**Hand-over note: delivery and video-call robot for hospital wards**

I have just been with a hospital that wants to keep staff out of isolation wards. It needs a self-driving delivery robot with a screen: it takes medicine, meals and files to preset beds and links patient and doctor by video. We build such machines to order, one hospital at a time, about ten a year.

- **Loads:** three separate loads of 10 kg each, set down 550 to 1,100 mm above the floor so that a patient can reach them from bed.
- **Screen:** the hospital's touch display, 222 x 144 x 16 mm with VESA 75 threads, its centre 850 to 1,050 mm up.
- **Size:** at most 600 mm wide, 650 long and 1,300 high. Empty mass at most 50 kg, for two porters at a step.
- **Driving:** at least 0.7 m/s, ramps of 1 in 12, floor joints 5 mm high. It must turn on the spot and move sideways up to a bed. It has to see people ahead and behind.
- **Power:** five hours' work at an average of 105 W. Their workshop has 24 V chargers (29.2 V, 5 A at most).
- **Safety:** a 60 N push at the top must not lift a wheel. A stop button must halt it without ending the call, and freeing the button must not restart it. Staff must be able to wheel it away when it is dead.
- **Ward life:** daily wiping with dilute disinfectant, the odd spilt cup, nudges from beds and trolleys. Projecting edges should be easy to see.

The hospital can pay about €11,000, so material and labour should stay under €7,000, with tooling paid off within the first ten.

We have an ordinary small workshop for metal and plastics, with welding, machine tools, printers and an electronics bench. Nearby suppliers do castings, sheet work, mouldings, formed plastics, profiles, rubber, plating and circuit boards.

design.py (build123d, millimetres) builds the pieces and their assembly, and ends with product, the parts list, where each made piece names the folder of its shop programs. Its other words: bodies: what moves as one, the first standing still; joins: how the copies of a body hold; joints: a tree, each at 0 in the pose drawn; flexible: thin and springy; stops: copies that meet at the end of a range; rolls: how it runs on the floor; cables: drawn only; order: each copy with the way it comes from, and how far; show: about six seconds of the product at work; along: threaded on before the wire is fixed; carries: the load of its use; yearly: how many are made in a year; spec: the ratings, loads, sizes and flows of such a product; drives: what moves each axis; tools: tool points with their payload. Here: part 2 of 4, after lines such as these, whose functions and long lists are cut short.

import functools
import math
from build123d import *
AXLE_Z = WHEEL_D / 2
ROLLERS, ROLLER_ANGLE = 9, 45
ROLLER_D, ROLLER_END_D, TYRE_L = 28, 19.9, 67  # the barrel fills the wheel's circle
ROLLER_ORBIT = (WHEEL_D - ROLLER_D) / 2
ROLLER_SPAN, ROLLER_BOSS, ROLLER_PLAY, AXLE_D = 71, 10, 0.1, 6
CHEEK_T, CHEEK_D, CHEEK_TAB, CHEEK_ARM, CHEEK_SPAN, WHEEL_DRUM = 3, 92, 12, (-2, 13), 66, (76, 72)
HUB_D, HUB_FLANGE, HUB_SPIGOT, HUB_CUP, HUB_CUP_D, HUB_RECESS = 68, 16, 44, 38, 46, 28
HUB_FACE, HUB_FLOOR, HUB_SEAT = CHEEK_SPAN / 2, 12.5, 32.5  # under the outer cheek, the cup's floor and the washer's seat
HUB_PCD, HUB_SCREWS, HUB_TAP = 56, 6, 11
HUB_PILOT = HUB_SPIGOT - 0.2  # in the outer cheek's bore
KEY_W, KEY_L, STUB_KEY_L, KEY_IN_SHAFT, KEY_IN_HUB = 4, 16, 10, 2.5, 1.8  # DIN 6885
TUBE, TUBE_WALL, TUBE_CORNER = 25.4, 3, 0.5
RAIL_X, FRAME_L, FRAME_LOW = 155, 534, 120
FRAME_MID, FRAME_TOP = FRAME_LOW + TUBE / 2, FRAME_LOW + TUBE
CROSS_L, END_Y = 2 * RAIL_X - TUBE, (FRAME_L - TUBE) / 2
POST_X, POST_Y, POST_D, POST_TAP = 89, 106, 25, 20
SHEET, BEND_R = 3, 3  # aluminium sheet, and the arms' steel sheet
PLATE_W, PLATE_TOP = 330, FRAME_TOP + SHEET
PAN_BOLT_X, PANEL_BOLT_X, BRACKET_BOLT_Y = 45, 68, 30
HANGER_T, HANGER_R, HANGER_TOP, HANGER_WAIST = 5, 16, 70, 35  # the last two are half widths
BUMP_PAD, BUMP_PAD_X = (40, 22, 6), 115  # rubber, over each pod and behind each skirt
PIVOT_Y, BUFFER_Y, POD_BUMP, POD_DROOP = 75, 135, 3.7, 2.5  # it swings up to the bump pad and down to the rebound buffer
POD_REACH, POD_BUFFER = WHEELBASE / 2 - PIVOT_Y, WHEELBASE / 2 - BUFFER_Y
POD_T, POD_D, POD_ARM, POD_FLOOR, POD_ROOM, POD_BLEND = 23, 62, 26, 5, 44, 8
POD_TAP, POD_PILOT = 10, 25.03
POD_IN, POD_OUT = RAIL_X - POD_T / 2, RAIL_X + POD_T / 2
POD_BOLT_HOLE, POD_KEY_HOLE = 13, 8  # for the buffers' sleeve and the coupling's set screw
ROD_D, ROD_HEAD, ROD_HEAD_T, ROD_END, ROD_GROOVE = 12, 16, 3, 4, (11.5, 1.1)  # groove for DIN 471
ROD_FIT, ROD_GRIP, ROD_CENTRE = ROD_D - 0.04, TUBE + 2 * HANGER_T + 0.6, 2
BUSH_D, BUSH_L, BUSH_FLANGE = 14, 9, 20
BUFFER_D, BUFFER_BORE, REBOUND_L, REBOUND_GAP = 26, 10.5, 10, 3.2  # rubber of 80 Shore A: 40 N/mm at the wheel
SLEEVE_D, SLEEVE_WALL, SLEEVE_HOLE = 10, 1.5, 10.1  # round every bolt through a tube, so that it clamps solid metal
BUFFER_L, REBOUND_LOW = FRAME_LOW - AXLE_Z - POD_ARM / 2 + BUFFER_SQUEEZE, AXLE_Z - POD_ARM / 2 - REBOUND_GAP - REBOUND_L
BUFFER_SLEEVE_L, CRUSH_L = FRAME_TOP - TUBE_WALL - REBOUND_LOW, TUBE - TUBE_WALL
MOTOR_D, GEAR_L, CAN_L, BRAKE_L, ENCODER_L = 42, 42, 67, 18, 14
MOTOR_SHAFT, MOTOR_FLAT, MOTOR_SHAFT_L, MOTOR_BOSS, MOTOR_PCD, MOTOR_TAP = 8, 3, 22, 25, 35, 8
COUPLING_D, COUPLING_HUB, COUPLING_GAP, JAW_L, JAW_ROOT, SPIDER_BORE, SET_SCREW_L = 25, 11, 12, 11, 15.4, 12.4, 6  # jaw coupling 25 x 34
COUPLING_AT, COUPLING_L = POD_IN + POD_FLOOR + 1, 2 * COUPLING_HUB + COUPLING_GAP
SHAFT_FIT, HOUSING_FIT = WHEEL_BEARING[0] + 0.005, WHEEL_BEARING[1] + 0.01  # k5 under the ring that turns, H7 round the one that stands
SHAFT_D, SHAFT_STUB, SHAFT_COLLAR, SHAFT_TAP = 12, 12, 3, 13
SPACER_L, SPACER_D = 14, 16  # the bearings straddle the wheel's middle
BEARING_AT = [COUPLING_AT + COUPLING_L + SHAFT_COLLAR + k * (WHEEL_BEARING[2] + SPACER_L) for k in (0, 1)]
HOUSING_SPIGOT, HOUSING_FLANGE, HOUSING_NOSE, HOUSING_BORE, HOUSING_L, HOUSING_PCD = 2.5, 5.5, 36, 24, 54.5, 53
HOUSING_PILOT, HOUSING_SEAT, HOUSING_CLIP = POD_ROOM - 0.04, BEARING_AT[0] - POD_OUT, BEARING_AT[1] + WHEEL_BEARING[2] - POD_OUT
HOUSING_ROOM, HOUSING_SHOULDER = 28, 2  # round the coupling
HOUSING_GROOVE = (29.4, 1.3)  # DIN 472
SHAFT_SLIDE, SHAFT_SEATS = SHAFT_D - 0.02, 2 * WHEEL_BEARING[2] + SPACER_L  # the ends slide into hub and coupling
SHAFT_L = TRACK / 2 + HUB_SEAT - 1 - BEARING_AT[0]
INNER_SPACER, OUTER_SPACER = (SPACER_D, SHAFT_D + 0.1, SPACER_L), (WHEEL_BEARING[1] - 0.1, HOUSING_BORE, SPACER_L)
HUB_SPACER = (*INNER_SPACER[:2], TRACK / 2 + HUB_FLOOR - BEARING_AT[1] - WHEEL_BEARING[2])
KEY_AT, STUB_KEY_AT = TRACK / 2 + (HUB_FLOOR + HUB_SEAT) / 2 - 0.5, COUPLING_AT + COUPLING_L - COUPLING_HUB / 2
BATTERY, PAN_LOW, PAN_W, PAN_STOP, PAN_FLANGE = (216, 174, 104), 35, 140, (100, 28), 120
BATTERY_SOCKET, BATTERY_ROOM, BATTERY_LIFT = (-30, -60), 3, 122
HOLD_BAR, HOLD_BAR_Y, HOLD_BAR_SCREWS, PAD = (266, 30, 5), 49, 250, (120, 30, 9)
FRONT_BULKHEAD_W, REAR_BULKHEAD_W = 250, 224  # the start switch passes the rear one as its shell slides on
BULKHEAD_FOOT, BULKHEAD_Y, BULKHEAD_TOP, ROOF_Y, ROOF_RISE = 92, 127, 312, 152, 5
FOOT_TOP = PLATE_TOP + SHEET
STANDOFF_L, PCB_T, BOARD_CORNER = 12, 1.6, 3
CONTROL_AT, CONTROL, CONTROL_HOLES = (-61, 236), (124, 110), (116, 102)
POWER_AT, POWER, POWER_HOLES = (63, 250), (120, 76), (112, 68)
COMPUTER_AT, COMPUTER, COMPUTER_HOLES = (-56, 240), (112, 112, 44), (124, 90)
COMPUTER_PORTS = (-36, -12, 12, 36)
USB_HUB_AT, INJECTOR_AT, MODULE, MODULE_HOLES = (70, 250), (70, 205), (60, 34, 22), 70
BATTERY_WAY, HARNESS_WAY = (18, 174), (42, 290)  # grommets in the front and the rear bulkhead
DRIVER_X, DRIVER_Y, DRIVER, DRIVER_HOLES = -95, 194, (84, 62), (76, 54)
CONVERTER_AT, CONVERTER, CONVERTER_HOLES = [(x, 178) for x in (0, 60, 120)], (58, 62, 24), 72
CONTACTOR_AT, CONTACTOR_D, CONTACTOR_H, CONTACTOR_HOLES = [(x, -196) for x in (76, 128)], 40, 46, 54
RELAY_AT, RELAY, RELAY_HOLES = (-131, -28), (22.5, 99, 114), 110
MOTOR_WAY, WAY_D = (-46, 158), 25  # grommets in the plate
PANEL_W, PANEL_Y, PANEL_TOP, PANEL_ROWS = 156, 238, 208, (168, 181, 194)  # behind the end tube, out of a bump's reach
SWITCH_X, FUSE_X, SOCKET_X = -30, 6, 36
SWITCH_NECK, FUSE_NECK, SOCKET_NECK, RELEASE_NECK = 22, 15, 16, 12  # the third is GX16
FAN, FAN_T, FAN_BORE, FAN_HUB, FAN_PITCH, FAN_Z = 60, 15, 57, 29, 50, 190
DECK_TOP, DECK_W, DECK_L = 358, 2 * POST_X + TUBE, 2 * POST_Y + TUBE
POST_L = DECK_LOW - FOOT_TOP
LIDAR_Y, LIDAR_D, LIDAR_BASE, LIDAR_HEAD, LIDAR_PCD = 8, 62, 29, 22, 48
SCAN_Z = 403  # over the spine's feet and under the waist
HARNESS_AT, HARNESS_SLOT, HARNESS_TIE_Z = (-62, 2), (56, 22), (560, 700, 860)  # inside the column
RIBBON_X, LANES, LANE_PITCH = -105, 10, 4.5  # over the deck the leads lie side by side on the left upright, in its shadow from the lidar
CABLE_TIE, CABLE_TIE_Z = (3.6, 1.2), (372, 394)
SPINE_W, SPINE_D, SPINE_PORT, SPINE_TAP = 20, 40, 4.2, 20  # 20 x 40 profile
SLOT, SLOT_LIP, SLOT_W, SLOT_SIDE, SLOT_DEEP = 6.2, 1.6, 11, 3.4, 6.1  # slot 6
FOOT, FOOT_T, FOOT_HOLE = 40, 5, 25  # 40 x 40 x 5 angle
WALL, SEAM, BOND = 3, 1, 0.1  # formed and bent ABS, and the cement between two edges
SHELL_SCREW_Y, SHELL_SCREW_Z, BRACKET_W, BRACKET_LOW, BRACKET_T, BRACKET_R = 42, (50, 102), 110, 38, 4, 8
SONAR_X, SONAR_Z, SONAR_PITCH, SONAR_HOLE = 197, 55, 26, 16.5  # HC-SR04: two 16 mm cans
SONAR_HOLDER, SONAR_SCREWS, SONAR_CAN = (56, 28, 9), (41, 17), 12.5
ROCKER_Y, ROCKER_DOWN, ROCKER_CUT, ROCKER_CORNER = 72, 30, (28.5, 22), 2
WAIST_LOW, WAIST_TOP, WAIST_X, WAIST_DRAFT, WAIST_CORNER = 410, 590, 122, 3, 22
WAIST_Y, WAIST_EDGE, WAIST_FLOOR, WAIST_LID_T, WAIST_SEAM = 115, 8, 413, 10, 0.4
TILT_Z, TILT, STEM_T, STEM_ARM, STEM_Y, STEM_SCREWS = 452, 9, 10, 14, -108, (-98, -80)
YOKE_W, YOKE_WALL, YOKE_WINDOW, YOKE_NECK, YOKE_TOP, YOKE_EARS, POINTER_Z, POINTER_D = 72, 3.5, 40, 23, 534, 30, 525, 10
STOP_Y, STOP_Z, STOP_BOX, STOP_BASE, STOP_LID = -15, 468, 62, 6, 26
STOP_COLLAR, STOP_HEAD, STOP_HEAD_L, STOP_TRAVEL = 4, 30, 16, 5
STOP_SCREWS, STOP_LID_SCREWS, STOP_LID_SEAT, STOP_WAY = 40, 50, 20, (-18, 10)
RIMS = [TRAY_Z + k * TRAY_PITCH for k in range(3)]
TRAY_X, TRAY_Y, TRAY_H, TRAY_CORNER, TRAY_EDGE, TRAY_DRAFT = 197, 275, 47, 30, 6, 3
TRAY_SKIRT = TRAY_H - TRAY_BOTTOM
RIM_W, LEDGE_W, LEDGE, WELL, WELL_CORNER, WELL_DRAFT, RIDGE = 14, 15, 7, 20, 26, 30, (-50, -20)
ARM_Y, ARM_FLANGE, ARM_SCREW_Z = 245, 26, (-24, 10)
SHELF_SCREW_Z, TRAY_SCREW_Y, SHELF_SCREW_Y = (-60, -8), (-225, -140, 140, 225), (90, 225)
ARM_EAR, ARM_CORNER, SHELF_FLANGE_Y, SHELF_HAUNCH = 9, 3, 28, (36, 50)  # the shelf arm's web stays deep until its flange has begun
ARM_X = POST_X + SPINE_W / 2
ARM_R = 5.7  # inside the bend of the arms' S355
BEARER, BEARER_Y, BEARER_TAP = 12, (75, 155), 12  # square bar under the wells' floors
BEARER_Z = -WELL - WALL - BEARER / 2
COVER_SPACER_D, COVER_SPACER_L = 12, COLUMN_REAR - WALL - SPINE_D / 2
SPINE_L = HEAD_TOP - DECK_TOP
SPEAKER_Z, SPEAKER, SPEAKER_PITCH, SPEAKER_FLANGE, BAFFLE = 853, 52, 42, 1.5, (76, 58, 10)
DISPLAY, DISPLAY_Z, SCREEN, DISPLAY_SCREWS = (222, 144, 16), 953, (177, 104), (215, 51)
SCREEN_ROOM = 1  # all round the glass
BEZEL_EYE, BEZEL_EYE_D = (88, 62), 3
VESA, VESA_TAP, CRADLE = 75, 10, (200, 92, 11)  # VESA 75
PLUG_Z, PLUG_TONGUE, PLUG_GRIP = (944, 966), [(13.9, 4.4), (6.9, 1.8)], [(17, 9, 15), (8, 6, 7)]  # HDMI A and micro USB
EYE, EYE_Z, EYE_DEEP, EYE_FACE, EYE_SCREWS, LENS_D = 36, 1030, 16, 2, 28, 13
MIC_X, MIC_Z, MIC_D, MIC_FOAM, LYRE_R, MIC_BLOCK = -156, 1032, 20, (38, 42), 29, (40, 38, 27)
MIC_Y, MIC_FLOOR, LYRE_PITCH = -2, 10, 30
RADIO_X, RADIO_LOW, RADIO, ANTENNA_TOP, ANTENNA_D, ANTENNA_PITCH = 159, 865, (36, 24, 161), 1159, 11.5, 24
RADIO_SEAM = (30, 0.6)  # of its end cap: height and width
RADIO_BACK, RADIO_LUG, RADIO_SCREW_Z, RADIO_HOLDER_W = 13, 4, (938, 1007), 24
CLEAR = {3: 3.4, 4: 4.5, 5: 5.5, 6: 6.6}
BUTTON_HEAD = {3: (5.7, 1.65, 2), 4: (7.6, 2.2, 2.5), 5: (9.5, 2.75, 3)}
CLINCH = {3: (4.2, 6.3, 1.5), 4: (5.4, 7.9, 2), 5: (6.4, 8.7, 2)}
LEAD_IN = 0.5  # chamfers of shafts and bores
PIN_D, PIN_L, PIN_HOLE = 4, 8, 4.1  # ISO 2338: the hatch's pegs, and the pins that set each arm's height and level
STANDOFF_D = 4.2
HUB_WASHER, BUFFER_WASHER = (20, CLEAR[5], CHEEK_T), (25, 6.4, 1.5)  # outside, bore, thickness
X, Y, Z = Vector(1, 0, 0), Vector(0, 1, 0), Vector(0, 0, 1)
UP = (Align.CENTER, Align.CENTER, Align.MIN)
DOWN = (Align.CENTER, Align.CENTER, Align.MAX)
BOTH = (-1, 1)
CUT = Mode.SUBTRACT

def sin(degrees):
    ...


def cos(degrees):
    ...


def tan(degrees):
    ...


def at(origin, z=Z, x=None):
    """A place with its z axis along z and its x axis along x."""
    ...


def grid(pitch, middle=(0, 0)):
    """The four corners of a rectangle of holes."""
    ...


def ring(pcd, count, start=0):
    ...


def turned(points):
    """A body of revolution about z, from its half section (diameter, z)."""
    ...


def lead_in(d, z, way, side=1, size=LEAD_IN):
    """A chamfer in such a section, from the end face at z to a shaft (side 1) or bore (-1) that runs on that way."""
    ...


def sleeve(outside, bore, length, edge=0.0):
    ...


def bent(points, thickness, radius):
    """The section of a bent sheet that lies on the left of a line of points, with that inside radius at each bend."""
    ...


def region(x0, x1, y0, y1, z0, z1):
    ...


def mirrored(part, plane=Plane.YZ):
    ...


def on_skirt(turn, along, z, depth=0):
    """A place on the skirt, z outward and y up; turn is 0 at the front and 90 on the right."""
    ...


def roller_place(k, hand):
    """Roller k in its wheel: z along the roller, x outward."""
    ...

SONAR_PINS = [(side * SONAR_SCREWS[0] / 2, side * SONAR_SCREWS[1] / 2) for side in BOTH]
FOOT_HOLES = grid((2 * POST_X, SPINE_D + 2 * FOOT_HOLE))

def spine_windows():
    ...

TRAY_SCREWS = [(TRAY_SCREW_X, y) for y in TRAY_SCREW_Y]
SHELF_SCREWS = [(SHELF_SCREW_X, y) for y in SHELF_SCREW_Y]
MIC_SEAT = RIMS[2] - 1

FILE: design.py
def make_pointer():
    return turned([(0, -24), (POINTER_D, -24), (POINTER_D, 0), (12, 0), (12, 3), (5, 3), (5, 1), (0, 1)])


STOP_CORNERS = grid((STOP_LID_SCREWS, STOP_LID_SCREWS))


def make_stop_base():
    with BuildPart() as base:
        with BuildSketch():
            RectangleRounded(STOP_BOX, STOP_BOX, 5)
        extrude(amount=STOP_BASE)
        with GridLocations(0, STOP_SCREWS, 1, 2):
            Hole(CLEAR[4] / 2)
        with Locations(*STOP_CORNERS):
            Hole(3 / 2)
        with Locations((STOP_WAY[0], 0)):
            Hole(STOP_WAY[1] / 2)
    return base.part


def make_stop_box():
    with BuildPart() as box:
        with BuildSketch(Plane.XY.offset(STOP_BASE)):
            RectangleRounded(STOP_BOX, STOP_BOX, 5)
        extrude(amount=STOP_LID)
        fillet(box.faces().sort_by(Axis.Z)[-1].edges(), 2.5)
        with Locations((0, 0, STOP_BASE + STOP_LID)):
            Cylinder(14, STOP_COLLAR, align=UP)
        with Locations((0, 0, STOP_BASE + STOP_LID + STOP_COLLAR)):
            Hole(11.1, 18)
        with Locations(*[(x, y, STOP_BASE + STOP_LID) for x, y in STOP_CORNERS]):
            CounterBoreHole(CLEAR[3] / 2, 3.2, STOP_LID - STOP_LID_SEAT)
        with Locations((0, 0, STOP_BASE)):
            Cylinder(STOP_BOX / 2 - 4, 8, align=UP, mode=CUT)  # room for the wires and the base's screws
    return box.part


def make_stop_head():
    """z = 0 is the collar's face."""
    top = STOP_TRAVEL + STOP_HEAD_L
    with BuildPart() as head:
        add(turned([(0, -10), (22, -10), (22, STOP_TRAVEL), (STOP_HEAD - 2, STOP_TRAVEL), (STOP_HEAD - 2, top - 7), (STOP_HEAD, top - 6), (STOP_HEAD, top), (0, top)]))
        fillet(head.faces().sort_by(Axis.Z)[-1].edges(), 2.5)
    return head.part


def make_rocker_housing():
    length, width = ROCKER_CUT
    with BuildPart() as housing:
        with BuildSketch():
            RectangleRounded(length + 7, width + 6, 3)
        extrude(amount=7, taper=8)
        with BuildSketch():
            RectangleRounded(length - 0.3, width - 0.3, ROCKER_CORNER)
        extrude(amount=-17)
        with BuildSketch(Plane.XZ):  # snap wedges
            Polygon((length / 2 - 0.2, -WALL - 0.2), (length / 2 + 0.5, -WALL - 0.2), (length / 2 - 0.2, -11), (length / 2 - 2, -11), align=None)
            mirror(about=Plane.YZ)
        extrude(amount=4, both=True)
        add(region(2 - length / 2, length / 2 - 2, 2 - width / 2, width / 2 - 2, 3, 8), mode=CUT)
        with Locations(*[(x, y, -17) for x, y in grid((10, 11))]):
            Box(0.8, 6.3, 8, align=DOWN)
    return housing.part


def make_rocker():
    half = ROCKER_CUT[0] / 2 - 2.2
    with BuildPart() as rocker:
        with BuildSketch(Plane.XZ):
            Polygon((-half, 3), (half, 3), (half, 9), (0, 10), (-half, 13), align=None)
        extrude(amount=ROCKER_CUT[1] / 2 - 2.2, both=True)
    return rocker.part


def make_sonar():
    """z = 0 is the board's face."""
    with BuildPart() as sonar:
        Box(45, 21, PCB_T, align=DOWN)
        with Locations(*SONAR_PINS):
            Hole(2.4 / 2)
        with GridLocations(SONAR_PITCH, 0, 2, 1):
            Cylinder(8, SONAR_CAN, align=UP)
        with Locations(*[(side * SONAR_PITCH / 2, 0, SONAR_CAN) for side in BOTH]):
            Hole(6, 1.5)
        with Locations((0, -9, -PCB_T)):
            Box(12, 6, 5, align=DOWN)  # keyed four-way socket, entered from the side
    return sonar.part


def make_sonar_mesh():
    with BuildPart() as mesh:
        Cylinder(6, 0.8, align=UP)
    return mesh.part


def make_lidar_base():
    with BuildPart() as base:
        Cylinder(LIDAR_D / 2, LIDAR_BASE, align=UP)
        with Locations((0, 0, LIDAR_BASE)):
            Hole(10, 8)
        with Locations(*[at((x, y, 0), -Z) for x, y in ring(LIDAR_PCD, 4, 45)]):
            Hole(3 / 2, 7)
    return base.part


def make_lidar_head():
    with BuildPart() as head:
        add(turned([(0, -8), (19.9, -8), (19.9, 0.5), (LIDAR_D - 1, 0.5), (LIDAR_D - 1, LIDAR_HEAD), (0, LIDAR_HEAD)]))
        fillet(head.faces().sort_by(Axis.Z)[-1].edges(), 1.5)
        with Locations(*[at((side * 10, -LIDAR_D / 2, SCAN_Z - DECK_TOP - LIDAR_BASE), -Y) for side in BOTH]):
            Hole(4, 7)
    return head.part


def make_tie_mount():
    with BuildPart() as mount:
        Box(14, 14, 1.5, align=UP)
        Box(8, 8, 4, align=UP)
        add(region(-2, 2, -7, 7, 1.5, 3), mode=CUT)
    return mount.part


def make_cable_tie():
    """Drawn closed round the left upright, its feet and the harness."""
    width, thickness = CABLE_TIE
    rear = [(SPINE_W - ARM_X, SPINE_D / 2 + FOOT_T), (-ARM_X, SPINE_D / 2 + FOOT_T), (RIBBON_X - LANE_PITCH / 2, LANES * LANE_PITCH / 2)]
    with BuildPart() as tie:
        with BuildSketch():
            inside = Polygon(*rear, *[(x, -y) for x, y in rear[::-1]], align=None)
            offset(amount=thickness)
            add(inside, mode=CUT)
        extrude(amount=width / 2, both=True)
        with Locations((-POST_X, -SPINE_D / 2 - FOOT_T)):
            Box(6.4, 4.6, 6.2, align=(Align.CENTER, Align.MAX, Align.CENTER))
    return tie.part


def make_display_case():
    """z = 0 is the back."""
    width, height, depth = DISPLAY
    with BuildPart() as case:
        with BuildSketch():
            RectangleRounded(width, height, 4)
        extrude(amount=depth)
        chamfer(case.faces().sort_by(Axis.Z)[-1].edges(), 0.8)
        with Locations((0, 0, depth)):
            Box(width - 14, height - 12, 0.5, align=DOWN, mode=CUT)
            Box(*[side + 2 * SCREEN_ROOM for side in SCREEN], 2, align=DOWN, mode=CUT)
        with Locations((*BEZEL_EYE, depth)):
            Hole(BEZEL_EYE_D / 2, 1.5)
        with Locations(*[at((x, y, 0), -Z) for x, y in grid((VESA, VESA))]):
            Hole(4 / 2, VESA_TAP)
        for z, socket in zip(PLUG_Z, PLUG_TONGUE):
            with Locations(at((-width / 2, z - DISPLAY_Z, depth / 2), -X, Y)):
                Box(*socket, 8, align=DOWN, mode=CUT)
    return case.part


def make_screen():
    with BuildPart() as screen:
        Box(*SCREEN, 1.5, align=UP)
    return screen.part


def make_bezel_stud():
    with BuildPart() as head:
        Cylinder(1.9, 1, align=UP)
        fillet(head.edges().sort_by(Axis.Z)[-1], 0.7)
    return head.part


def make_plug(k):
    with BuildPart() as plug:
        Box(*PLUG_GRIP[k], align=UP)
        fillet(plug.edges().filter_by(Axis.Z), 2)
        Cylinder(PLUG_GRIP[k][1] / 2 - 0.8, PLUG_GRIP[k][2] + 6, align=UP)
        Box(*PLUG_TONGUE[k], 7, align=DOWN)
    return plug.part


def make_eye_module():
    """A board camera; z = 0 is the case's floor."""
    with BuildPart() as module:
        Box(21, EYE - 4.4, 7, align=UP)
        Cylinder(LENS_D / 2, EYE_DEEP + EYE_FACE + 2, align=UP)
        with Locations((0, 0, EYE_DEEP + EYE_FACE + 2)):
            Hole(3.5, 1)
    return module.part


def make_speaker():
    """z = 0 is the flange's front; the sound goes to -z."""
    with BuildPart() as speaker:
        with BuildSketch():
            RectangleRounded(SPEAKER, SPEAKER, 5)
            with Locations(*grid((SPEAKER_PITCH, SPEAKER_PITCH))):
                Circle(CLEAR[3] / 2, mode=CUT)
        extrude(amount=SPEAKER_FLANGE)
        add(turned([(0, SPEAKER_FLANGE), (46, SPEAKER_FLANGE), (36, 18), (40, 18), (40, 32), (0, 32)]))
        add(turned([(0, 0), (42, 0), (16, 10), (0, 7)]), mode=CUT)
    return speaker.part


def make_microphone():
    """z points forward, from the middle of the lyre."""
    foam, length = MIC_FOAM
    start = LYRE_PITCH / 2 + 5
    with BuildPart() as microphone:
        add(turned([(0, -32), (MIC_D, -32), (MIC_D, start), (foam, start), (foam, start + length), (0, start + length)]))
        fillet(microphone.faces().sort_by(Axis.Z)[-1].edges(), 12)
    return microphone.part


def make_lyre():
    """Two springy hoops on a foot, about the microphone's axis."""
    drop = MIC_Z - MIC_SEAT
    with BuildPart() as lyre:
        with BuildSketch(*[Plane.XY.offset(end * LYRE_PITCH / 2) for end in BOTH]):
            for outer, inner in ((LYRE_R, LYRE_R - 3.5), (LYRE_R - 7, LYRE_R - 9.5)):
                with Locations((0, -4)):
                    Circle(outer)
                    Circle(inner, mode=CUT)
            Rectangle(3 * LYRE_R, LYRE_R, align=(Align.CENTER, Align.MIN), mode=CUT)
            with GridLocations(2 * LYRE_R - 9.7, 0, 2, 1):
                Circle(4.8)
                Circle(1.7, mode=CUT)
            Rectangle(5, LYRE_R - 4, align=(Align.CENTER, Align.MAX))
            Circle(MIC_D / 2 + 2)
            Circle(MIC_D / 2, mode=CUT)
            Rectangle(MIC_D - 1, MIC_D, align=(Align.CENTER, Align.MIN), mode=CUT)
        extrude(amount=2.5, both=True)
        add(region(-7, 7, -drop, 7 - drop, -LYRE_PITCH / 2 - 2.5, LYRE_PITCH / 2 + 2.5))
        with Locations(at((0, -drop, 0), -Y)):
            Hole(4 / 2, 7)
    return lyre.part


def make_radio():
    """z = 0 is its lower end, y = 0 its back."""
    width, depth, height = RADIO
    with BuildPart() as radio:
        with BuildSketch(Plane.XZ) as face:
            Rectangle(width, height, align=(Align.CENTER, Align.MIN))
            fillet([v for v in face.sketch_local.vertices() if v.Y < 1], 16)
            fillet([v for v in face.sketch_local.vertices() if v.Y > height - 1], 9)
        extrude(amount=depth)
        fillet(radio.faces().sort_by(Axis.Y)[0].edges(), 8)
        with BuildSketch(Plane.XY.offset(RADIO_SEAM[0])):
            with Locations((0, -depth / 2)):
                Rectangle(2 * width, 2 * depth)
                RectangleRounded(width - 2 * RADIO_SEAM[1], depth - 2 * RADIO_SEAM[1], 8 - RADIO_SEAM[1], mode=CUT)
        extrude(amount=RADIO_SEAM[1], mode=CUT)
        tip, knuckle = ANTENNA_TOP - RADIO_LOW, height + 45
        with BuildPart(mode=Mode.PRIVATE) as antenna:
            add(turned([(0, height - 12), (ANTENNA_D - 1, height - 12), (ANTENNA_D - 1, knuckle), (ANTENNA_D, knuckle + 1), (ANTENNA_D, knuckle + 12), (ANTENNA_D - 1, knuckle + 12.5), (ANTENNA_D, knuckle + 13), (ANTENNA_D, tip), (0, tip)]))
            fillet(antenna.faces().sort_by(Axis.Z)[-1].edges(), 3)
        with Locations(*[(side * ANTENNA_PITCH / 2, -8, 0) for side in BOTH]):
            add(antenna.part)
        with Locations(*[at((0, 0, z - RADIO_LOW), Y) for z in RADIO_SCREW_Z]):
            Hole(4 / 2, 8)
    return radio.part


# ---------------------------------------------------------------- Chassis, deck and spine


def square_tube(length, bolts=(), vent=0):
    """Along x. Each bolt is (place, thread, wall): its sleeve goes in through that wall and bears on the far one."""
    with BuildPart() as tube:
        with BuildSketch(Plane.YZ):
            RectangleRounded(TUBE, TUBE, TUBE_CORNER)
            Rectangle(TUBE - 2 * TUBE_WALL, TUBE - 2 * TUBE_WALL, mode=CUT)
        extrude(amount=length / 2, both=True)
        for x, thread, wall in bolts:
            with Locations(at(x * X + wall * TUBE / 2, wall)):
                CounterBoreHole(CLEAR[thread] / 2, SLEEVE_HOLE / 2, TUBE_WALL)
        if vent:
            Hole(vent / 2)
    return tube.part


def pair(x, thread, wall=Z):
    return [(side * x, thread, wall) for side in BOTH]


RAIL_BOLTS = pair(BRACKET_BOLT_Y, 5)
SIDE_RAIL = (FRAME_L, RAIL_BOLTS + pair(BUFFER_Y, 6, -Z))
END_TUBE = (CROSS_L, pair(PANEL_BOLT_X, 5))
CROSS_TUBE = (CROSS_L, pair(POST_X, 6) + pair(PAN_BOLT_X, 5))
DECK_RAIL = (DECK_L, pair(POST_Y, 6) + pair(SPINE_D / 2 + FOOT_HOLE, 5) + pair(SPINE_D / 4, 5))
DECK_TIE = (2 * POST_X - TUBE, [], 4)  # the hole vents the weld


def make_side_rail():
    return square_tube(*SIDE_RAIL)


def make_end_tube():
    return square_tube(*END_TUBE)


def make_cross_tube():
    return square_tube(*CROSS_TUBE)


def make_deck_rail():
    return square_tube(*DECK_RAIL)


def make_deck_tie():
    return square_tube(*DECK_TIE)


def make_crush_tube():
    return sleeve(SLEEVE_D, SLEEVE_D - 2 * SLEEVE_WALL, CRUSH_L)


HANGER_PIVOTS = [(side * PIVOT_Y, AXLE_Z) for side in BOTH]


def make_hanger_plate():
    """Welded to each side of a rail; the two are then reamed in line for the pivot rods. y is the height over the floor."""
    half, low, top = PIVOT_Y + HANGER_R, AXLE_Z - HANGER_R, FRAME_TOP - HANGER_T
    with BuildPart() as hanger:
        with BuildSketch() as outline:
            with BuildLine():
                right = [(HANGER_TOP, top), (half, AXLE_Z + HANGER_R), (half, low), (half - 2 * HANGER_R, low), (HANGER_WAIST, FRAME_LOW - 10)]
                Polyline(*right, *[(-x, y) for x, y in right[::-1]], close=True)
            make_face()
            fillet(outline.vertices(), 10)
        extrude(amount=HANGER_T / 2, both=True)
        with Locations(*[(x, y, HANGER_T / 2) for x, y in HANGER_PIVOTS]):
            CounterSinkHole(ROD_D / 2, ROD_D / 2 + LEAD_IN, counter_sink_angle=90)
    return hanger.part


def make_bump_pad():
    with BuildPart() as pad:
        with BuildSketch():
            RectangleRounded(*BUMP_PAD[:2], 3)
        extrude(amount=BUMP_PAD[2])
    return pad.part


PAN_BOLTS = grid((2 * PAN_BOLT_X, 2 * POST_Y))


def make_battery_pan():
    wall, stop, flange = BATTERY[1] / 2 + 0.5 + SHEET, BATTERY[0] / 2 + 0.5 + SHEET, FRAME_LOW - SHEET
    with BuildPart() as pan:
        with BuildSketch(Plane.YZ):
            add(bent([(-PAN_FLANGE, flange), (-wall, flange), (-wall, PAN_LOW), (wall, PAN_LOW), (wall, flange), (PAN_FLANGE, flange)], SHEET, BEND_R))
        extrude(amount=PAN_W / 2, both=True)
        with BuildSketch(Plane.XZ):  # the end stops
            add(bent([(-stop, PAN_LOW + PAN_STOP[1]), (-stop, PAN_LOW), (stop, PAN_LOW), (stop, PAN_LOW + PAN_STOP[1])], SHEET, BEND_R))
        extrude(amount=PAN_STOP[0] / 2, both=True)
        with Locations(*[(x, y, FRAME_LOW) for x, y in PAN_BOLTS]):
            Hole(CLEAR[5] / 2, SHEET)
    return pan.part


def make_battery_pad():
    """Foam, drawn free: the bar squeezes it onto the battery."""
    with BuildPart() as pad:
        with BuildSketch():
            RectangleRounded(*PAD[:2], 3)
        extrude(amount=-PAD[2])
    return pad.part


HOLD_BAR_HOLES = [(side * HOLD_BAR_SCREWS / 2, HOLD_BAR_Y) for side in BOTH]


def make_battery_bar():
    with BuildPart() as bar:
        with BuildSketch():
            RectangleRounded(*HOLD_BAR[:2], 5)
            with GridLocations(HOLD_BAR_SCREWS, 0, 2, 1):
                Circle(CLEAR[4] / 2, mode=CUT)
        extrude(amount=HOLD_BAR[2])
    return bar.part


POSTS = grid((2 * POST_X, 2 * POST_Y))
PANEL_BOLTS = grid((2 * PANEL_BOLT_X, 2 * END_Y))
BRACKET_BOLTS = grid((2 * RAIL_X, 2 * BRACKET_BOLT_Y))
DRIVER_AT = [(DRIVER_X, end * DRIVER_Y) for end in BOTH]
DRIVER_STANDOFFS = [p for middle in DRIVER_AT for p in grid(DRIVER_HOLES[::-1], middle)]
UNIT_SCREWS = [(x, y + end * pitch / 2) for middles, pitch in ((CONVERTER_AT, CONVERTER_HOLES), (CONTACTOR_AT, CONTACTOR_HOLES), ([RELAY_AT], RELAY_HOLES)) for x, y in middles for end in BOTH]
WAYS = [(MOTOR_WAY[0], end * MOTOR_WAY[1]) for end in BOTH]


def make_electronics_plate():
    with BuildPart() as plate:
        with BuildSketch():
            RectangleRounded(PLATE_W, FRAME_L - 2, 8)
            RectangleRounded(*[side + 2 * BATTERY_ROOM for side in BATTERY[:2]], 6, mode=CUT)
            for holes, d in ((POSTS, CLEAR[6]), (PANEL_BOLTS + PAN_BOLTS + BRACKET_BOLTS, CLEAR[5]), (DRIVER_STANDOFFS, STANDOFF_D), (UNIT_SCREWS + HOLD_BAR_HOLES, CLINCH[4][0]), (WAYS, WAY_D),
                             (grid((2 * RAIL_X, 2 * BUFFER_Y)), 14)):
                with Locations(*holes):
                    Circle(d / 2, mode=CUT)
        extrude(amount=SHEET)
    return plate.part


def upright_sheet(profile, width, web_y, openings, foot_holes):
    """A bent sheet that stands on the plate, its web facing -y. The openings are seen from there, with y the height over the floor."""
    with BuildPart() as sheet:
        with BuildSketch(Plane.YZ):
            add(bent(profile, SHEET, BEND_R))
        extrude(amount=width / 2, both=True)
        with BuildSketch(Plane.XZ.offset(web_y)):
            add(openings)
        extrude(amount=-SHEET, mode=CUT)
        for holes, d in foot_holes:
            with Locations(*[(x, y, FOOT_TOP) for x, y in holes if y < 0]):
                Hole(d / 2, SHEET)
    return sheet.part


def round_holes(*sets):
    """Each set is some middles and a diameter."""
    with BuildSketch() as holes:
        for middles, d in sets:
            with Locations(*middles):
                Circle(d / 2)
    return holes.sketch


def bulkhead(width, openings):
    profile = [(-ROOF_Y, BULKHEAD_TOP + ROOF_RISE), (-BULKHEAD_Y, BULKHEAD_TOP), (-BULKHEAD_Y, PLATE_TOP), (-BULKHEAD_FOOT, PLATE_TOP)]
    return upright_sheet(profile, width, BULKHEAD_Y, openings, [(POSTS, CLEAR[6]), (PAN_BOLTS, CLEAR[5])])


BOARD_STANDOFFS = grid(CONTROL_HOLES, CONTROL_AT) + grid(POWER_HOLES, POWER_AT)
MODULE_SCREWS = grid(COMPUTER_HOLES[::-1], COMPUTER_AT) + [(x + side * MODULE_HOLES / 2, y) for x, y in (USB_HUB_AT, INJECTOR_AT) for side in BOTH]


def make_front_bulkhead():
    return bulkhead(FRONT_BULKHEAD_W, round_holes((BOARD_STANDOFFS, STANDOFF_D), ([BATTERY_WAY], WAY_D)))


def make_rear_bulkhead():
    with BuildSketch() as openings:
        add(round_holes((MODULE_SCREWS, CLINCH[3][0])))
        with Locations(HARNESS_WAY):
            SlotOverall(*HARNESS_SLOT)
    return bulkhead(REAR_BULKHEAD_W, openings.sketch)


BRACKET_NUTS = [on_skirt(90, side * SHELL_SCREW_Y, z, WALL + BRACKET_T) for side in BOTH for z in SHELL_SCREW_Z]
BRACKET_TOP = PLATE_TOP + BRACKET_T


def make_shell_bracket():
    """Reaches out between the wheels to both shells, across their seam, and takes a bump on the side."""
    low, top = (on_skirt(90, 0, z, WALL).position for z in (BRACKET_LOW, BRACKET_TOP))
    with BuildPart() as bracket:
        with BuildSketch(Plane.XZ):
            add(bent([(low.X, low.Z), (top.X, BRACKET_TOP), (RAIL_X - 11, BRACKET_TOP)], BRACKET_T, BRACKET_R))
        extrude(amount=BRACKET_W / 2, both=True)
        with Locations(*BRACKET_NUTS):
            Cylinder(CLINCH[4][0] / 2, 4 * BRACKET_T, mode=CUT)
        with Locations(*[(x, y, PLATE_TOP) for x, y in BRACKET_BOLTS if x > 0]):
            Cylinder(CLEAR[5] / 2, 4 * BRACKET_T, mode=CUT)
    return bracket.part


def end_panel(top, openings):
    """Its foot lies over the end tube, under the plate's own bolts."""
    return upright_sheet([(1 - FRAME_L / 2, PLATE_TOP), (-PANEL_Y, PLATE_TOP), (-PANEL_Y, top)], PANEL_W, PANEL_Y + SHEET, openings, [(PANEL_BOLTS, CLEAR[5])])


PANEL_PARTS = {"Main switch": (SWITCH_X, PANEL_ROWS[1], SWITCH_NECK), "Fuse holder": (FUSE_X, PANEL_ROWS[0], FUSE_NECK), "Release switch": (FUSE_X, PANEL_ROWS[2], RELEASE_NECK),
               "Charge socket": (SOCKET_X, PANEL_ROWS[2], SOCKET_NECK), "Charge fuse holder": (SOCKET_X, PANEL_ROWS[0], FUSE_NECK)}
FAN_SCREWS = grid((FAN_PITCH, FAN_PITCH), (0, FAN_Z))


def make_service_panel():
    return end_panel(PANEL_TOP, round_holes(*[([(x, z)], neck + 0.2) for x, z, neck in PANEL_PARTS.values()]))


def make_fan_panel():
    return end_panel(FAN_Z + FAN / 2 + 3, round_holes(([(0, FAN_Z)], FAN_BORE), (FAN_SCREWS, CLEAR[4])))


def make_deck_post():
    with BuildPart() as post:
        Cylinder(POST_D / 2, POST_L, align=UP)
        chamfer(post.edges().filter_by(GeomType.CIRCLE), LEAD_IN)
        with Locations(at((0, 0, POST_L)), at((0, 0, 0), -Z)):
            Hole(6 / 2, POST_TAP)
    return post.part


SPINE_SCREWS = grid((2 * POST_X, SPINE_D / 2))
LIDAR_SCREWS = [(x, y + LIDAR_Y) for x, y in ring(LIDAR_PCD, 4, 45)]


def make_deck():
    with BuildPart() as deck:
        with BuildSketch():
            RectangleRounded(DECK_W, DECK_L, 3)
            for holes, d in ((POSTS, CLEAR[6]), (FOOT_HOLES + SPINE_SCREWS, CLEAR[5]), (LIDAR_SCREWS, CLEAR[3])):
                with Locations(*holes):
                    Circle(d / 2, mode=CUT)
        extrude(amount=-SHEET)
    return deck.part


SPINE_PORTS = [(0, end * SPINE_D / 4) for end in BOTH]


def spine_section():
    floor = SLOT_W / 2 - (SLOT_DEEP - SLOT_SIDE)
    groove = [(0, SLOT / 2), (-SLOT_LIP, SLOT / 2), (-SLOT_LIP, SLOT_W / 2), (-SLOT_SIDE, SLOT_W / 2), (-SLOT_DEEP, floor)]
    mouths = [Pos(side * SPINE_W / 2, y) * Rot(0, 0, 90 - 90 * side) for side in BOTH for _, y in SPINE_PORTS] + [Pos(0, end * SPINE_D / 2) * Rot(0, 0, 90 * end) for end in BOTH]
    with BuildSketch() as section:
        RectangleRounded(SPINE_W, SPINE_D, 1.5)
        with Locations(*mouths):
            Polygon(*groove, *[(x, -y) for x, y in groove[::-1]], align=None, mode=CUT)
        Polygon((-8, -2.6), (-5.6, -2.6), (-2.5, -5.8), (2.5, -5.8), (5.6, -2.6), (8, -2.6), (8, 2.6), (5.6, 2.6), (2.5, 5.8), (-2.5, 5.8), (-5.6, 2.6), (-8, 2.6), align=None, mode=CUT)
        with Locations(*SPINE_PORTS):
            Circle(SPINE_PORT / 2, mode=CUT)
    return section.sketch


ARM_PIN_Z = [rim + z for rim, heights in zip(RIMS, (ARM_SCREW_Z, ARM_SCREW_Z, SHELF_SCREW_Z)) for z in heights]


def make_spine_upright():
    with BuildPart() as upright:
        extrude(spine_section(), amount=SPINE_L)
        with Locations(*[at((x, y, z), way) for x, y in SPINE_PORTS for z, way in ((0, -Z), (SPINE_L, Z))]):
            Hole(5 / 2, SPINE_TAP)
        with Locations(*[at((SPINE_W / 2, 0, z - DECK_TOP), X) for z in ARM_PIN_Z]):
            Hole(PIN_HOLE / 2, SPINE_W / 4)
    return upright.part


def angle_bracket(flat_hole):
    """One leg stands against the spine at y = 0, the other lies on z = 0."""
    with BuildPart() as angle:
        with BuildSketch(Plane.YZ):
            Polygon((0, 0), (FOOT, 0), (FOOT, FOOT_T), (FOOT_T, FOOT_T), (FOOT_T, FOOT), (0, FOOT), align=None)
        extrude(amount=SPINE_W / 2, both=True)
        with Locations(at((0, 0, FOOT_HOLE), Y)):
            Hole(CLEAR[5] / 2)
        with Locations((0, FOOT_HOLE, 0)):
            Hole(flat_hole / 2)
    return angle.part


def make_spine_foot():
    return angle_bracket(CLEAR[5])


def make_waist_hanger():
    return angle_bracket(5)


def make_waist_floor():
    inset = WALL + 1.5
    with BuildPart() as floor:
        with BuildSketch():
            RectangleRounded(2 * (WAIST_X - inset), 2 * (WAIST_Y - inset), WAIST_CORNER - inset)
            add(spine_windows(), mode=CUT)
            with Locations((-ARM_X, 0)):
                RectangleRounded(WAIST_X, HARNESS_SLOT[0], 3, align=(Align.MAX, Align.CENTER), mode=CUT)  # the harness is laid in from the side
            with Locations(*FOOT_HOLES):
                Circle(CLINCH[5][0] / 2, mode=CUT)
            with Locations(*[(0, y) for y in STEM_SCREWS]):
                Circle(CLEAR[4] / 2, mode=CUT)
        extrude(amount=SHEET)
    return floor.part


ARM_LOW, ARM_TOP = -TRAY_SKIRT, -WELL - WALL


def arm_screws(screw_z, start):
    """The holes of a web that begins at that y: into the spine's slots, and into the bearers."""
    return [(y, z) for _, y in SPINE_PORTS for z in screw_z] + [(end * y, BEARER_Z) for y in BEARER_Y for end in BOTH if end * y > start]


def arm(outline, flange_way, screw_z, nuts):
    """A web against the spine's outer face, under the well's floor, and a flange on the tray's bottom. z runs from the rim."""
    start, ear = min(y for y, _ in outline), screw_z[1] + ARM_EAR
    flange_start = min(y for y, z in outline if z == ARM_LOW)
    corner = [(ARM_X, ear), (ARM_X, ARM_LOW), (ARM_X + ARM_FLANGE, ARM_LOW)] if flange_way > 0 else [(ARM_X + SHEET - ARM_FLANGE, ARM_LOW), (ARM_X + SHEET, ARM_LOW), (ARM_X + SHEET, ear)]
    with BuildPart() as bracket:
        with BuildSketch(Plane.XZ.offset(-flange_start)):
            add(bent(corner, SHEET, ARM_R))
        extrude(amount=flange_start - ARM_Y)
        if flange_start > start:
            add(region(ARM_X, ARM_X + SHEET, start, flange_start, screw_z[0] - ARM_EAR, ear))
        with BuildSketch(Plane.YZ) as web:
            Polygon(*outline, align=None)
            fillet([v for v in web.sketch_local.vertices() if abs(v.X) < ARM_Y and abs(v.Y - ARM_LOW) > 1], ARM_CORNER)
            with Locations(*arm_screws(screw_z, start)):
                Circle(CLEAR[5] / 2, mode=CUT)
            with Locations(*[(0, z) for z in screw_z]):
                Circle(PIN_D / 2, mode=CUT)
        extrude(amount=TRAY_X, mode=Mode.INTERSECT)
        with Locations(*[(x, y, ARM_LOW + SHEET) for x, y in nuts]):
            Hole(CLINCH[4][0] / 2, SHEET)
    return bracket.part


def make_tray_arm():
    rear = [(ARM_Y, ARM_LOW), (ARM_Y, ARM_TOP), (SPINE_D / 2 - ARM_CORNER, ARM_TOP), (SPINE_D / 2 - ARM_CORNER, ARM_SCREW_Z[1] + ARM_EAR)]
    return arm(rear + [(-y, z) for y, z in rear[::-1]], 1, ARM_SCREW_Z, TRAY_SCREWS)

def make_right_shelf_arm():
    half, low, top, relief = SPINE_D / 2 - 1, SHELF_SCREW_Z[0] - ARM_EAR, SHELF_SCREW_Z[1] + ARM_EAR, ARM_LOW + SHEET + ARM_R + 4
    outline = [(-half, low), (half, low), (half, relief), (SHELF_FLANGE_Y, relief), (SHELF_FLANGE_Y, ARM_LOW), (ARM_Y, ARM_LOW), (ARM_Y, ARM_TOP), (SHELF_HAUNCH[1], ARM_TOP), (SHELF_HAUNCH[0], top), (-half, top)]
    return arm(outline, -1, SHELF_SCREW_Z, SHELF_SCREWS)


def make_left_shelf_arm():
    return mirrored(make_right_shelf_arm())


def make_tray_bearer():
    """From arm to arm: it carries the wells' floors where the two halves meet."""
    with BuildPart() as bearer:
        Box(2 * ARM_X, BEARER, BEARER)
        with Locations(*[at((side * ARM_X, 0, 0), side * X) for side in BOTH]):
            Hole(5 / 2, BEARER_TAP)
    return bearer.part


def make_cover_spacer():
    return sleeve(COVER_SPACER_D, CLEAR[5], COVER_SPACER_L)


# ---------------------------------------------------------------- Wheel pods


def pod_outline():
    with BuildSketch() as outline:
        Circle(POD_D / 2)
        with Locations((POD_REACH / 2, 0)):
            SlotCenterToCenter(POD_REACH, POD_ARM)
        fillet([v for v in outline.vertices() if 0 < v.X < POD_D / 2 and abs(v.Y) > 1], POD_BLEND)
    return outline.sketch


POD_CROSS_HOLES = [(POD_BUFFER, POD_T / 2, POD_BOLT_HOLE), (0, COUPLING_AT + COUPLING_HUB / 2 - POD_IN, POD_KEY_HOLE)]


def make_pod():
    """Alike above and below, so that one pod serves all four corners. z = 0 is the motor's seat."""
    with BuildPart() as pod:
        extrude(pod_outline(), amount=POD_T)
        with Locations(Plane.XY.offset(POD_T)):
            CounterBoreHole(POD_PILOT / 2, POD_ROOM / 2, POD_T - POD_FLOOR)
            with Locations((POD_REACH, 0)):
                Hole(BUSH_D / 2)
            with Locations(*ring(HOUSING_PCD, 4, 45)):
                Hole(4 / 2, POD_TAP)
            with Locations(*ring(MOTOR_PCD, 4, 45)):
                Hole(CLEAR[4] / 2)
        chamfer([e for e in pod.faces().sort_by(Axis.Z)[-1].edges().filter_by(GeomType.CIRCLE) if round(2 * e.radius) in (POD_ROOM, BUSH_D)], LEAD_IN)
        for x, z, d in POD_CROSS_HOLES:
            with Locations(at((x, 0, z), Y)):
                Hole(d / 2)
    return pod.part


def make_bearing_housing():
    """z = 0 is its seat on the pod."""
    bore, (groove, width), room = HOUSING_FIT, HOUSING_GROOVE, HOUSING_SEAT - HOUSING_SHOULDER
    with BuildPart() as housing:
        add(turned([*lead_in(HOUSING_ROOM, -HOUSING_SPIGOT, 1, -1)[::-1], *lead_in(HOUSING_PILOT, -HOUSING_SPIGOT, 1), (HOUSING_PILOT, 0), (POD_D, 0), (POD_D, HOUSING_FLANGE), (HOUSING_NOSE, HOUSING_FLANGE),
                    *lead_in(HOUSING_NOSE, HOUSING_L, -1)[::-1], *lead_in(bore, HOUSING_L, -1, -1), (bore, HOUSING_CLIP + width), (groove, HOUSING_CLIP + width), (groove, HOUSING_CLIP),
                    (bore, HOUSING_CLIP), (bore, HOUSING_SEAT), (HOUSING_BORE, HOUSING_SEAT), (HOUSING_BORE, room), (HOUSING_ROOM, room)]))
        with Locations(*ring(HOUSING_PCD, 4, 45)):
            Hole(CLEAR[4] / 2)
    return housing.part


def keyways():
    """For the hub and the coupling; x runs along the shaft."""
    with BuildSketch() as slots:
        for middle, length in ((KEY_AT, KEY_L), (STUB_KEY_AT, STUB_KEY_L)):
            with Locations((middle - BEARING_AT[0], 0)):
                SlotOverall(length, KEY_W)
    return slots.sketch


def make_wheel_shaft():
    """z = 0 is the collar's face at the inner bearing."""
    start = -SHAFT_COLLAR - SHAFT_STUB
    with BuildPart() as shaft:
        add(turned([(0, start), *lead_in(SHAFT_SLIDE, start, 1), (SHAFT_SLIDE, -SHAFT_COLLAR), (SPACER_D, -SHAFT_COLLAR), (SPACER_D, 0), (SHAFT_FIT, 0), (SHAFT_FIT, SHAFT_SEATS),
                    (SHAFT_SLIDE, SHAFT_SEATS + 1), *lead_in(SHAFT_SLIDE, SHAFT_L, -1)[::-1], (0, SHAFT_L)]))
        with Locations((0, 0, SHAFT_L)):
            Hole(5 / 2, SHAFT_TAP)
        with BuildSketch(Plane((SHAFT_D / 2 - KEY_IN_SHAFT, 0, 0), x_dir=Z, z_dir=X)):
            add(keyways())
        extrude(amount=KEY_W, mode=CUT)
    return shaft.part


def make_inner_spacer():
    return sleeve(*INNER_SPACER)


def make_outer_spacer():
    return sleeve(*OUTER_SPACER)


def make_hub_spacer():
    return sleeve(*HUB_SPACER)


def make_pivot_rod():
    """z = 0 is under the head."""
    groove, width = ROD_GROOVE
    return turned([(0, -ROD_HEAD_T), *lead_in(ROD_HEAD, -ROD_HEAD_T, 1), (ROD_HEAD, 0), (ROD_FIT, 0), (ROD_FIT, ROD_GRIP), (groove, ROD_GRIP), (groove, ROD_GRIP + width), (ROD_FIT, ROD_GRIP + width),
                   *lead_in(ROD_FIT, ROD_GRIP + ROD_END, -1)[::-1], (2 * ROD_CENTRE, ROD_GRIP + ROD_END), (0, ROD_GRIP + ROD_END - ROD_CENTRE)])


def make_buffer_sleeve():
    """The bolt clamps it under the rail's upper wall, so it sets how far the pod droops."""
    return sleeve(SLEEVE_D, SLEEVE_D - 2 * SLEEVE_WALL, BUFFER_SLEEVE_L)


def make_load_buffer():
    return sleeve(BUFFER_D, BUFFER_BORE, BUFFER_L)


def make_rebound_buffer():
    return sleeve(BUFFER_D, BUFFER_BORE, REBOUND_L)


# ---------------------------------------------------------------- Mecanum wheels


def make_hub():
    """The wheel's outer cheek is screwed to its flange. Its cup covers the housing's nose, against hair and dust."""
    back, end = HUB_FACE - HUB_FLANGE, HUB_FACE + CHEEK_T
    with BuildPart() as hub:
        add(turned([(HUB_CUP, 0), *lead_in(HUB_CUP_D, 0, 1), (HUB_CUP_D, back), (HUB_D, back), (HUB_D, HUB_FACE), (HUB_PILOT, HUB_FACE), *lead_in(HUB_PILOT, end, -1)[::-1],
                    (HUB_RECESS, end), (HUB_RECESS, HUB_SEAT), (SHAFT_D, HUB_SEAT), *lead_in(SHAFT_D, HUB_FLOOR, 1, -1)[::-1], (HUB_CUP, HUB_FLOOR)]))
        add(region(0, SHAFT_D / 2 + KEY_IN_HUB, -KEY_W / 2, KEY_W / 2, HUB_FLOOR, HUB_SEAT), mode=CUT)
        with Locations(*[(x, y, HUB_FACE) for x, y in ring(HUB_PCD, HUB_SCREWS)]):
            Hole(5 / 2, HUB_TAP)
    return hub.part


def make_hub_washer():
    return sleeve(*HUB_WASHER)


def cheek(bore):
    """A disc with nine arms; each arm's tab is bent in, square to its roller."""
    face, reach = CHEEK_SPAN / 2, ROLLER_SPAN / 2
    corner, past = (reach - face * cos(ROLLER_ANGLE)) / sin(ROLLER_ANGLE), CHEEK_TAB / 2 + 1
    tip = (reach * sin(ROLLER_ANGLE) + past * cos(ROLLER_ANGLE), reach * cos(ROLLER_ANGLE) - past * sin(ROLLER_ANGLE))
    with BuildPart() as tab:
        with BuildSketch(Plane.YZ.offset(ROLLER_ORBIT)):
            add(bent([(CHEEK_ARM[1], face), (corner, face), tip], CHEEK_T, CHEEK_T))
        extrude(amount=CHEEK_TAB / 2, both=True)
        with BuildSketch(Plane(roller_place(0, 1) * Pos(0, 0, reach - 1))):
            Rectangle(2 * CHEEK_TAB, CHEEK_TAB, align=(Align.CENTER, Align.MIN))
            Circle(CHEEK_TAB / 2, mode=CUT)
        extrude(amount=CHEEK_T + 2, mode=CUT)
    with BuildSketch() as spoke:
        with Locations((0, CHEEK_ARM[0])):
            Rectangle(ROLLER_ORBIT + CHEEK_TAB / 2, CHEEK_ARM[1] - CHEEK_ARM[0], align=Align.MIN)
        fillet(spoke.vertices().group_by(Axis.X)[-1].sort_by(Axis.Y)[0], 10)
    with BuildPart() as disc:
        with BuildSketch(Plane.XY.offset(face)):
            Circle(CHEEK_D / 2)
            with PolarLocations(0, ROLLERS):
                add(spoke.sketch)
            Circle(bore / 2, mode=CUT)
        extrude(amount=CHEEK_T)
        with PolarLocations(0, ROLLERS):
            add(tab.part)
    return disc.part


@functools.cache
def make_right_wheel():
    """Two cheeks on a drum, and the rollers' axles; the hub passes through the inner cheek."""
    head, high = BUTTON_HEAD[4][:2]
    half = [(AXLE_D, ROLLER_SPAN / 2 + CHEEK_T), (head, ROLLER_SPAN / 2 + CHEEK_T), (head - high, ROLLER_SPAN / 2 + CHEEK_T + high), (0, ROLLER_SPAN / 2 + CHEEK_T + high)]
    outer, inner, drum, axle = cheek(HUB_SPIGOT), cheek(WHEEL_DRUM[1]), sleeve(*WHEEL_DRUM, CHEEK_SPAN), turned(half + [(d, -z) for d, z in half[::-1]])
    with BuildPart() as wheel:
        add(outer)
        with Locations(*ring(HUB_PCD, HUB_SCREWS)):
            Hole(CLEAR[5] / 2)
        add(inner, rotation=(180, 0, 0))
        with Locations((0, 0, -CHEEK_SPAN / 2)):
            add(drum)
        with Locations(*[roller_place(k, 1) for k in range(ROLLERS)]):
            add(axle)
    return wheel.part


def make_left_wheel():
    return mirrored(make_right_wheel(), Plane.XZ)


def make_roller_tyre():
    with BuildPart() as tyre:
        with BuildSketch(Plane.XZ):
            with BuildLine():
                crown = ThreePointArc((ROLLER_END_D / 2, -TYRE_L / 2), (ROLLER_D / 2, 0), (ROLLER_END_D / 2, TYRE_L / 2))
                Polyline(crown @ 1, (0, TYRE_L / 2), (0, -TYRE_L / 2), crown @ 0)
            make_face()
        revolve(axis=Axis.Z)
        Cylinder(ROLLER_BOSS / 2, ROLLER_SPAN - 2 * ROLLER_PLAY)
        Hole((AXLE_D + ROLLER_PLAY) / 2)
    return tyre.part


# ---------------------------------------------------------------- Circuit boards, bare


def bare_board(size, holes):
    with BuildPart() as board:
        with BuildSketch():
            RectangleRounded(*size, BOARD_CORNER)
            with Locations(*grid(holes)):
                Circle(3.2 / 2, mode=CUT)
        extrude(amount=PCB_T)
    return board.part


def make_controller_board():
    return bare_board(CONTROL, CONTROL_HOLES)


def make_power_board():
    return bare_board(POWER, POWER_HOLES)


# The middle of each socket, on its board; only leads that may change places have the same plug
POWER_SOCKETS = {"battery": (-38, -30), "contactors": (-12, -30), "front driver": (16, -30), "rear driver": (38, -30),
                 **{name: (20 * k - 42, 31) for k, name in enumerate(("injector", "5 V", "12 V", "19 V"))}, "controller": (39, 31)}
CONTROL_SOCKETS = {"stop": (-43, -47), "safety relay": (-20, -47), "start": (-2, -47), "contactors": (11, -47), "release": (27, -47), "power": (43, -47),
                   "pointer": (-46, 49), "front driver": (-28, 49), "rear driver": (26, 49), "battery": (44, 49),
                   **{f"wheel {k + 1}": (-56, 20 * k - 28) for k in range(4)}, **{f"sonar {k + 1}": (56, 16 * k - 16) for k in range(4)}}
XT60_PITCH = 7.2

# ---------------------------------------------------------------- Bought units, hidden


def make_gearhead():
    """z = 0 is the mounting face."""
    with BuildPart() as gearhead:
        Cylinder(MOTOR_D / 2, GEAR_L, align=DOWN)
        chamfer(gearhead.edges().filter_by(GeomType.CIRCLE), 0.4)
        with Locations(*ring(MOTOR_PCD, 4, 45)):
            Hole(4 / 2, MOTOR_TAP)
        Cylinder(MOTOR_BOSS / 2, 2.5, align=UP)
        Cylinder(MOTOR_SHAFT / 2 + 0.05, 2 * MOTOR_TAP, mode=CUT)
    return gearhead.part


def make_motor():
    with BuildPart() as motor:
        with Locations((0, 0, -GEAR_L)):
            Cylinder(MOTOR_D / 2 - 0.1, CAN_L, align=DOWN)
        fillet(motor.edges().sort_by(Axis.Z)[0], 1.2)
    return motor.part


def make_brake():
    """On the motor's rear shaft: its springs hold the wheel unless its coil is fed."""
    with BuildPart() as brake:
        with Locations((0, 0, -GEAR_L - CAN_L)):
            Cylinder(MOTOR_D / 2 - 1, BRAKE_L, align=DOWN)
        chamfer(brake.edges().filter_by(GeomType.CIRCLE), 0.4)
    return brake.part


def make_encoder():
    with BuildPart() as encoder:
        with Locations((0, 0, -GEAR_L - CAN_L - BRAKE_L)):
            Cylinder(MOTOR_D / 2 - 2, ENCODER_L, align=DOWN)
        with Locations((MOTOR_D / 2 - 2, 0, -GEAR_L - CAN_L - BRAKE_L - ENCODER_L / 2)):
            Box(8, 24, 7)  # keyed sockets: two ways for the motor, six for brake and encoder
    return encoder.part


def make_motor_shaft():
    with BuildPart() as shaft:
        with Locations((0, 0, -MOTOR_TAP)):
            Cylinder(MOTOR_SHAFT / 2 - 0.005, MOTOR_TAP + MOTOR_SHAFT_L, align=UP)
        chamfer(shaft.edges().sort_by(Axis.Z)[-1], 0.4)
        add(region(MOTOR_FLAT, MOTOR_SHAFT, -MOTOR_SHAFT, MOTOR_SHAFT, MOTOR_SHAFT_L - 16, MOTOR_SHAFT_L), mode=CUT)
    return shaft.part


def jaws(start):
    """Two sectors of an eighth each, opposite one another."""
    with BuildSketch() as sectors:
        with PolarLocations(0, 2, start):
            Polygon((0, 0), (COUPLING_D, -COUPLING_D * tan(22.5)), (COUPLING_D, COUPLING_D * tan(22.5)), align=None)
        Circle(COUPLING_D / 2, mode=Mode.INTERSECT)
        Circle(JAW_ROOT / 2, mode=CUT)
    return sectors.sketch


def coupling_hub(bore, jaws_at, screw_way):
    """z = 0 is its back. A set screw holds it on its shaft."""
    with BuildPart() as hub:
        Cylinder(COUPLING_D / 2, COUPLING_HUB, align=UP)
        with BuildSketch(Plane.XY.offset(COUPLING_HUB)):
            add(jaws(jaws_at))
        extrude(amount=JAW_L)
        chamfer(hub.edges().group_by(Axis.Z)[-1], LEAD_IN)
        extrude(bore, amount=COUPLING_HUB, mode=CUT)
        with Locations(at(screw_way * COUPLING_D / 2 + Z * COUPLING_HUB / 2, screw_way)):
            Hole(4 / 2, COUPLING_D / 2)
    return hub.part


def make_motor_coupling():
    with BuildSketch() as bore:
        Circle(MOTOR_SHAFT / 2)
        with Locations((MOTOR_FLAT + 0.01, 0)):
            Rectangle(MOTOR_SHAFT, MOTOR_SHAFT, align=(Align.MIN, Align.CENTER), mode=CUT)
    return coupling_hub(bore.sketch, 0, X)


def make_coupling():
    with BuildSketch() as bore:
        Circle(SHAFT_D / 2)
        Rectangle(SHAFT_D / 2 + KEY_IN_HUB, KEY_W, align=(Align.MIN, Align.CENTER))
    return coupling_hub(bore.sketch, 90, -X)


def make_coupling_spider():
    """Between the two hubs' jaws; it takes up what the motor and the wheel shaft are out of line."""
    with BuildPart() as spider:
        with BuildSketch():
            Circle(COUPLING_D / 2)
            for start in (0, 90):
                add(jaws(start), mode=CUT)
            Circle(SPIDER_BORE / 2, mode=CUT)
        extrude(amount=COUPLING_GAP)
    return spider.part


def make_battery():
    with BuildPart() as battery:
        Box(*BATTERY, align=UP)
        fillet(battery.edges(), 5)
        with Locations((*BATTERY_SOCKET, BATTERY[2])):
            Box(32, 12, 14, align=UP)  # sealed, keyed socket: plus, minus, charge minus and data
    return battery.part


def make_computer():
    width, depth, height = COMPUTER
    with BuildPart() as computer:
        with BuildSketch():
            RectangleRounded(COMPUTER_HOLES[0] + 9, COMPUTER_HOLES[1] + 10, 4)
            with Locations(*grid(COMPUTER_HOLES)):
                Circle(CLEAR[3] / 2, mode=CUT)
        extrude(amount=PCB_T)
        with BuildSketch(Plane.XY.offset(PCB_T)):
            RectangleRounded(width, depth, 10)
        extrude(amount=height)
        with Locations(*[(x, end * depth / 2, height / 2) for x in COMPUTER_PORTS for end in BOTH]):
            Box(14, 6, 14, mode=CUT)  # ports
        with Locations(*[(side * width / 2, 0, z) for z in (14, 22, 30) for side in BOTH]):
            Box(3, 70, 3, mode=CUT)  # vents
    return computer.part


def make_module():
    """A flanged case: the USB hub, and the radio's power injector."""
    width, depth, height = MODULE
    with BuildPart() as module:
        with BuildSketch():
            RectangleRounded(MODULE_HOLES + 9, depth, 3)
            with GridLocations(MODULE_HOLES, 0, 2, 1):
                Circle(CLEAR[3] / 2, mode=CUT)
        extrude(amount=PCB_T)
        Box(width, depth, height, align=UP)
        with Locations((0, 0, height)):
            Box(width - 8, depth - 12, 3, align=DOWN, mode=CUT)  # ports
    return module.part


def make_safety_relay():
    width, length, height = RELAY
    with BuildPart() as relay:
        with BuildSketch():
            RectangleRounded(width, RELAY_HOLES + 10, 3)
            with GridLocations(0, RELAY_HOLES, 1, 2):
                Circle(CLEAR[4] / 2, mode=CUT)
        extrude(amount=SHEET)
        Box(width, length, height - 20, align=UP)
        Box(width, length - 40, height, align=UP)  # the plug-in terminals stand on the two steps
    return relay.part


def make_driver_card():
    with BuildPart() as card:
        add(bare_board(DRIVER, DRIVER_HOLES))
        with Locations((0, 6 - DRIVER[1] / 2, PCB_T)):
            Box(56, 10, 13, align=UP)  # terminals: motor, supply, motor
        with Locations((0, DRIVER[1] / 2 - 5, PCB_T)):
            Box(16, 6, 8, align=UP)  # keyed signal socket
        with Locations(*[(side * 33, 0, PCB_T) for side in BOTH]):
            Cylinder(5, 16, align=UP)
    return card.part


def make_driver_sink():
    with BuildPart() as sink:
        with Locations((0, 2, PCB_T)):
            Box(50, 34, 4, align=UP)
            with GridLocations(6, 0, 9, 1):
                Box(2, 34, 20, align=UP)
    return sink.part


def make_converter():
    width, length, height = CONVERTER
    with BuildPart() as converter:
        with BuildSketch():
            RectangleRounded(width, CONVERTER_HOLES + 10, 4)
            with GridLocations(0, CONVERTER_HOLES, 1, 2):
                Circle(CLEAR[4] / 2, mode=CUT)
        extrude(amount=SHEET)
        Box(width, length, height, align=UP)
        with Locations((0, 0, height)):
            with GridLocations(6, 0, 9, 1):
                Box(3, length, 6, align=DOWN, mode=CUT)
    return converter.part


CONTACTOR_POLES = ring(24, 2)


def make_contactor():
    with BuildPart() as contactor:
        with BuildSketch():
            SlotCenterToCenter(CONTACTOR_HOLES, 16, rotation=90)
            with GridLocations(0, CONTACTOR_HOLES, 1, 2):
                Circle(CLEAR[4] / 2, mode=CUT)
        extrude(amount=SHEET)
        Cylinder(CONTACTOR_D / 2, CONTACTOR_H, align=UP)
        with Locations((0, 0, CONTACTOR_H)):
            with Locations(*CONTACTOR_POLES):
                Cylinder(4, 8, align=UP)
            Box(2, CONTACTOR_D - 8, 12, align=UP)
    return contactor.part


PANEL_NECK_L, PANEL_NUT_T = 9, 3


def panel_part(neck, body, depth, knob):
    """Goes in from behind the panel, z = 0; its threaded neck takes a nut on the front."""
    with BuildPart() as unit:
        Cylinder(body / 2, depth, align=DOWN)
        Cylinder(neck / 2, PANEL_NECK_L, align=UP)
        with Locations((0, 0, PANEL_NECK_L)):
            if knob:
                Box(*knob, align=UP)
            else:
                Hole(neck / 2 - 1.4, PANEL_NECK_L)
        with Locations(*[(side * body / 5, 0, -depth) for side in BOTH]):
            Cylinder(2, 7, align=DOWN)
    return unit.part
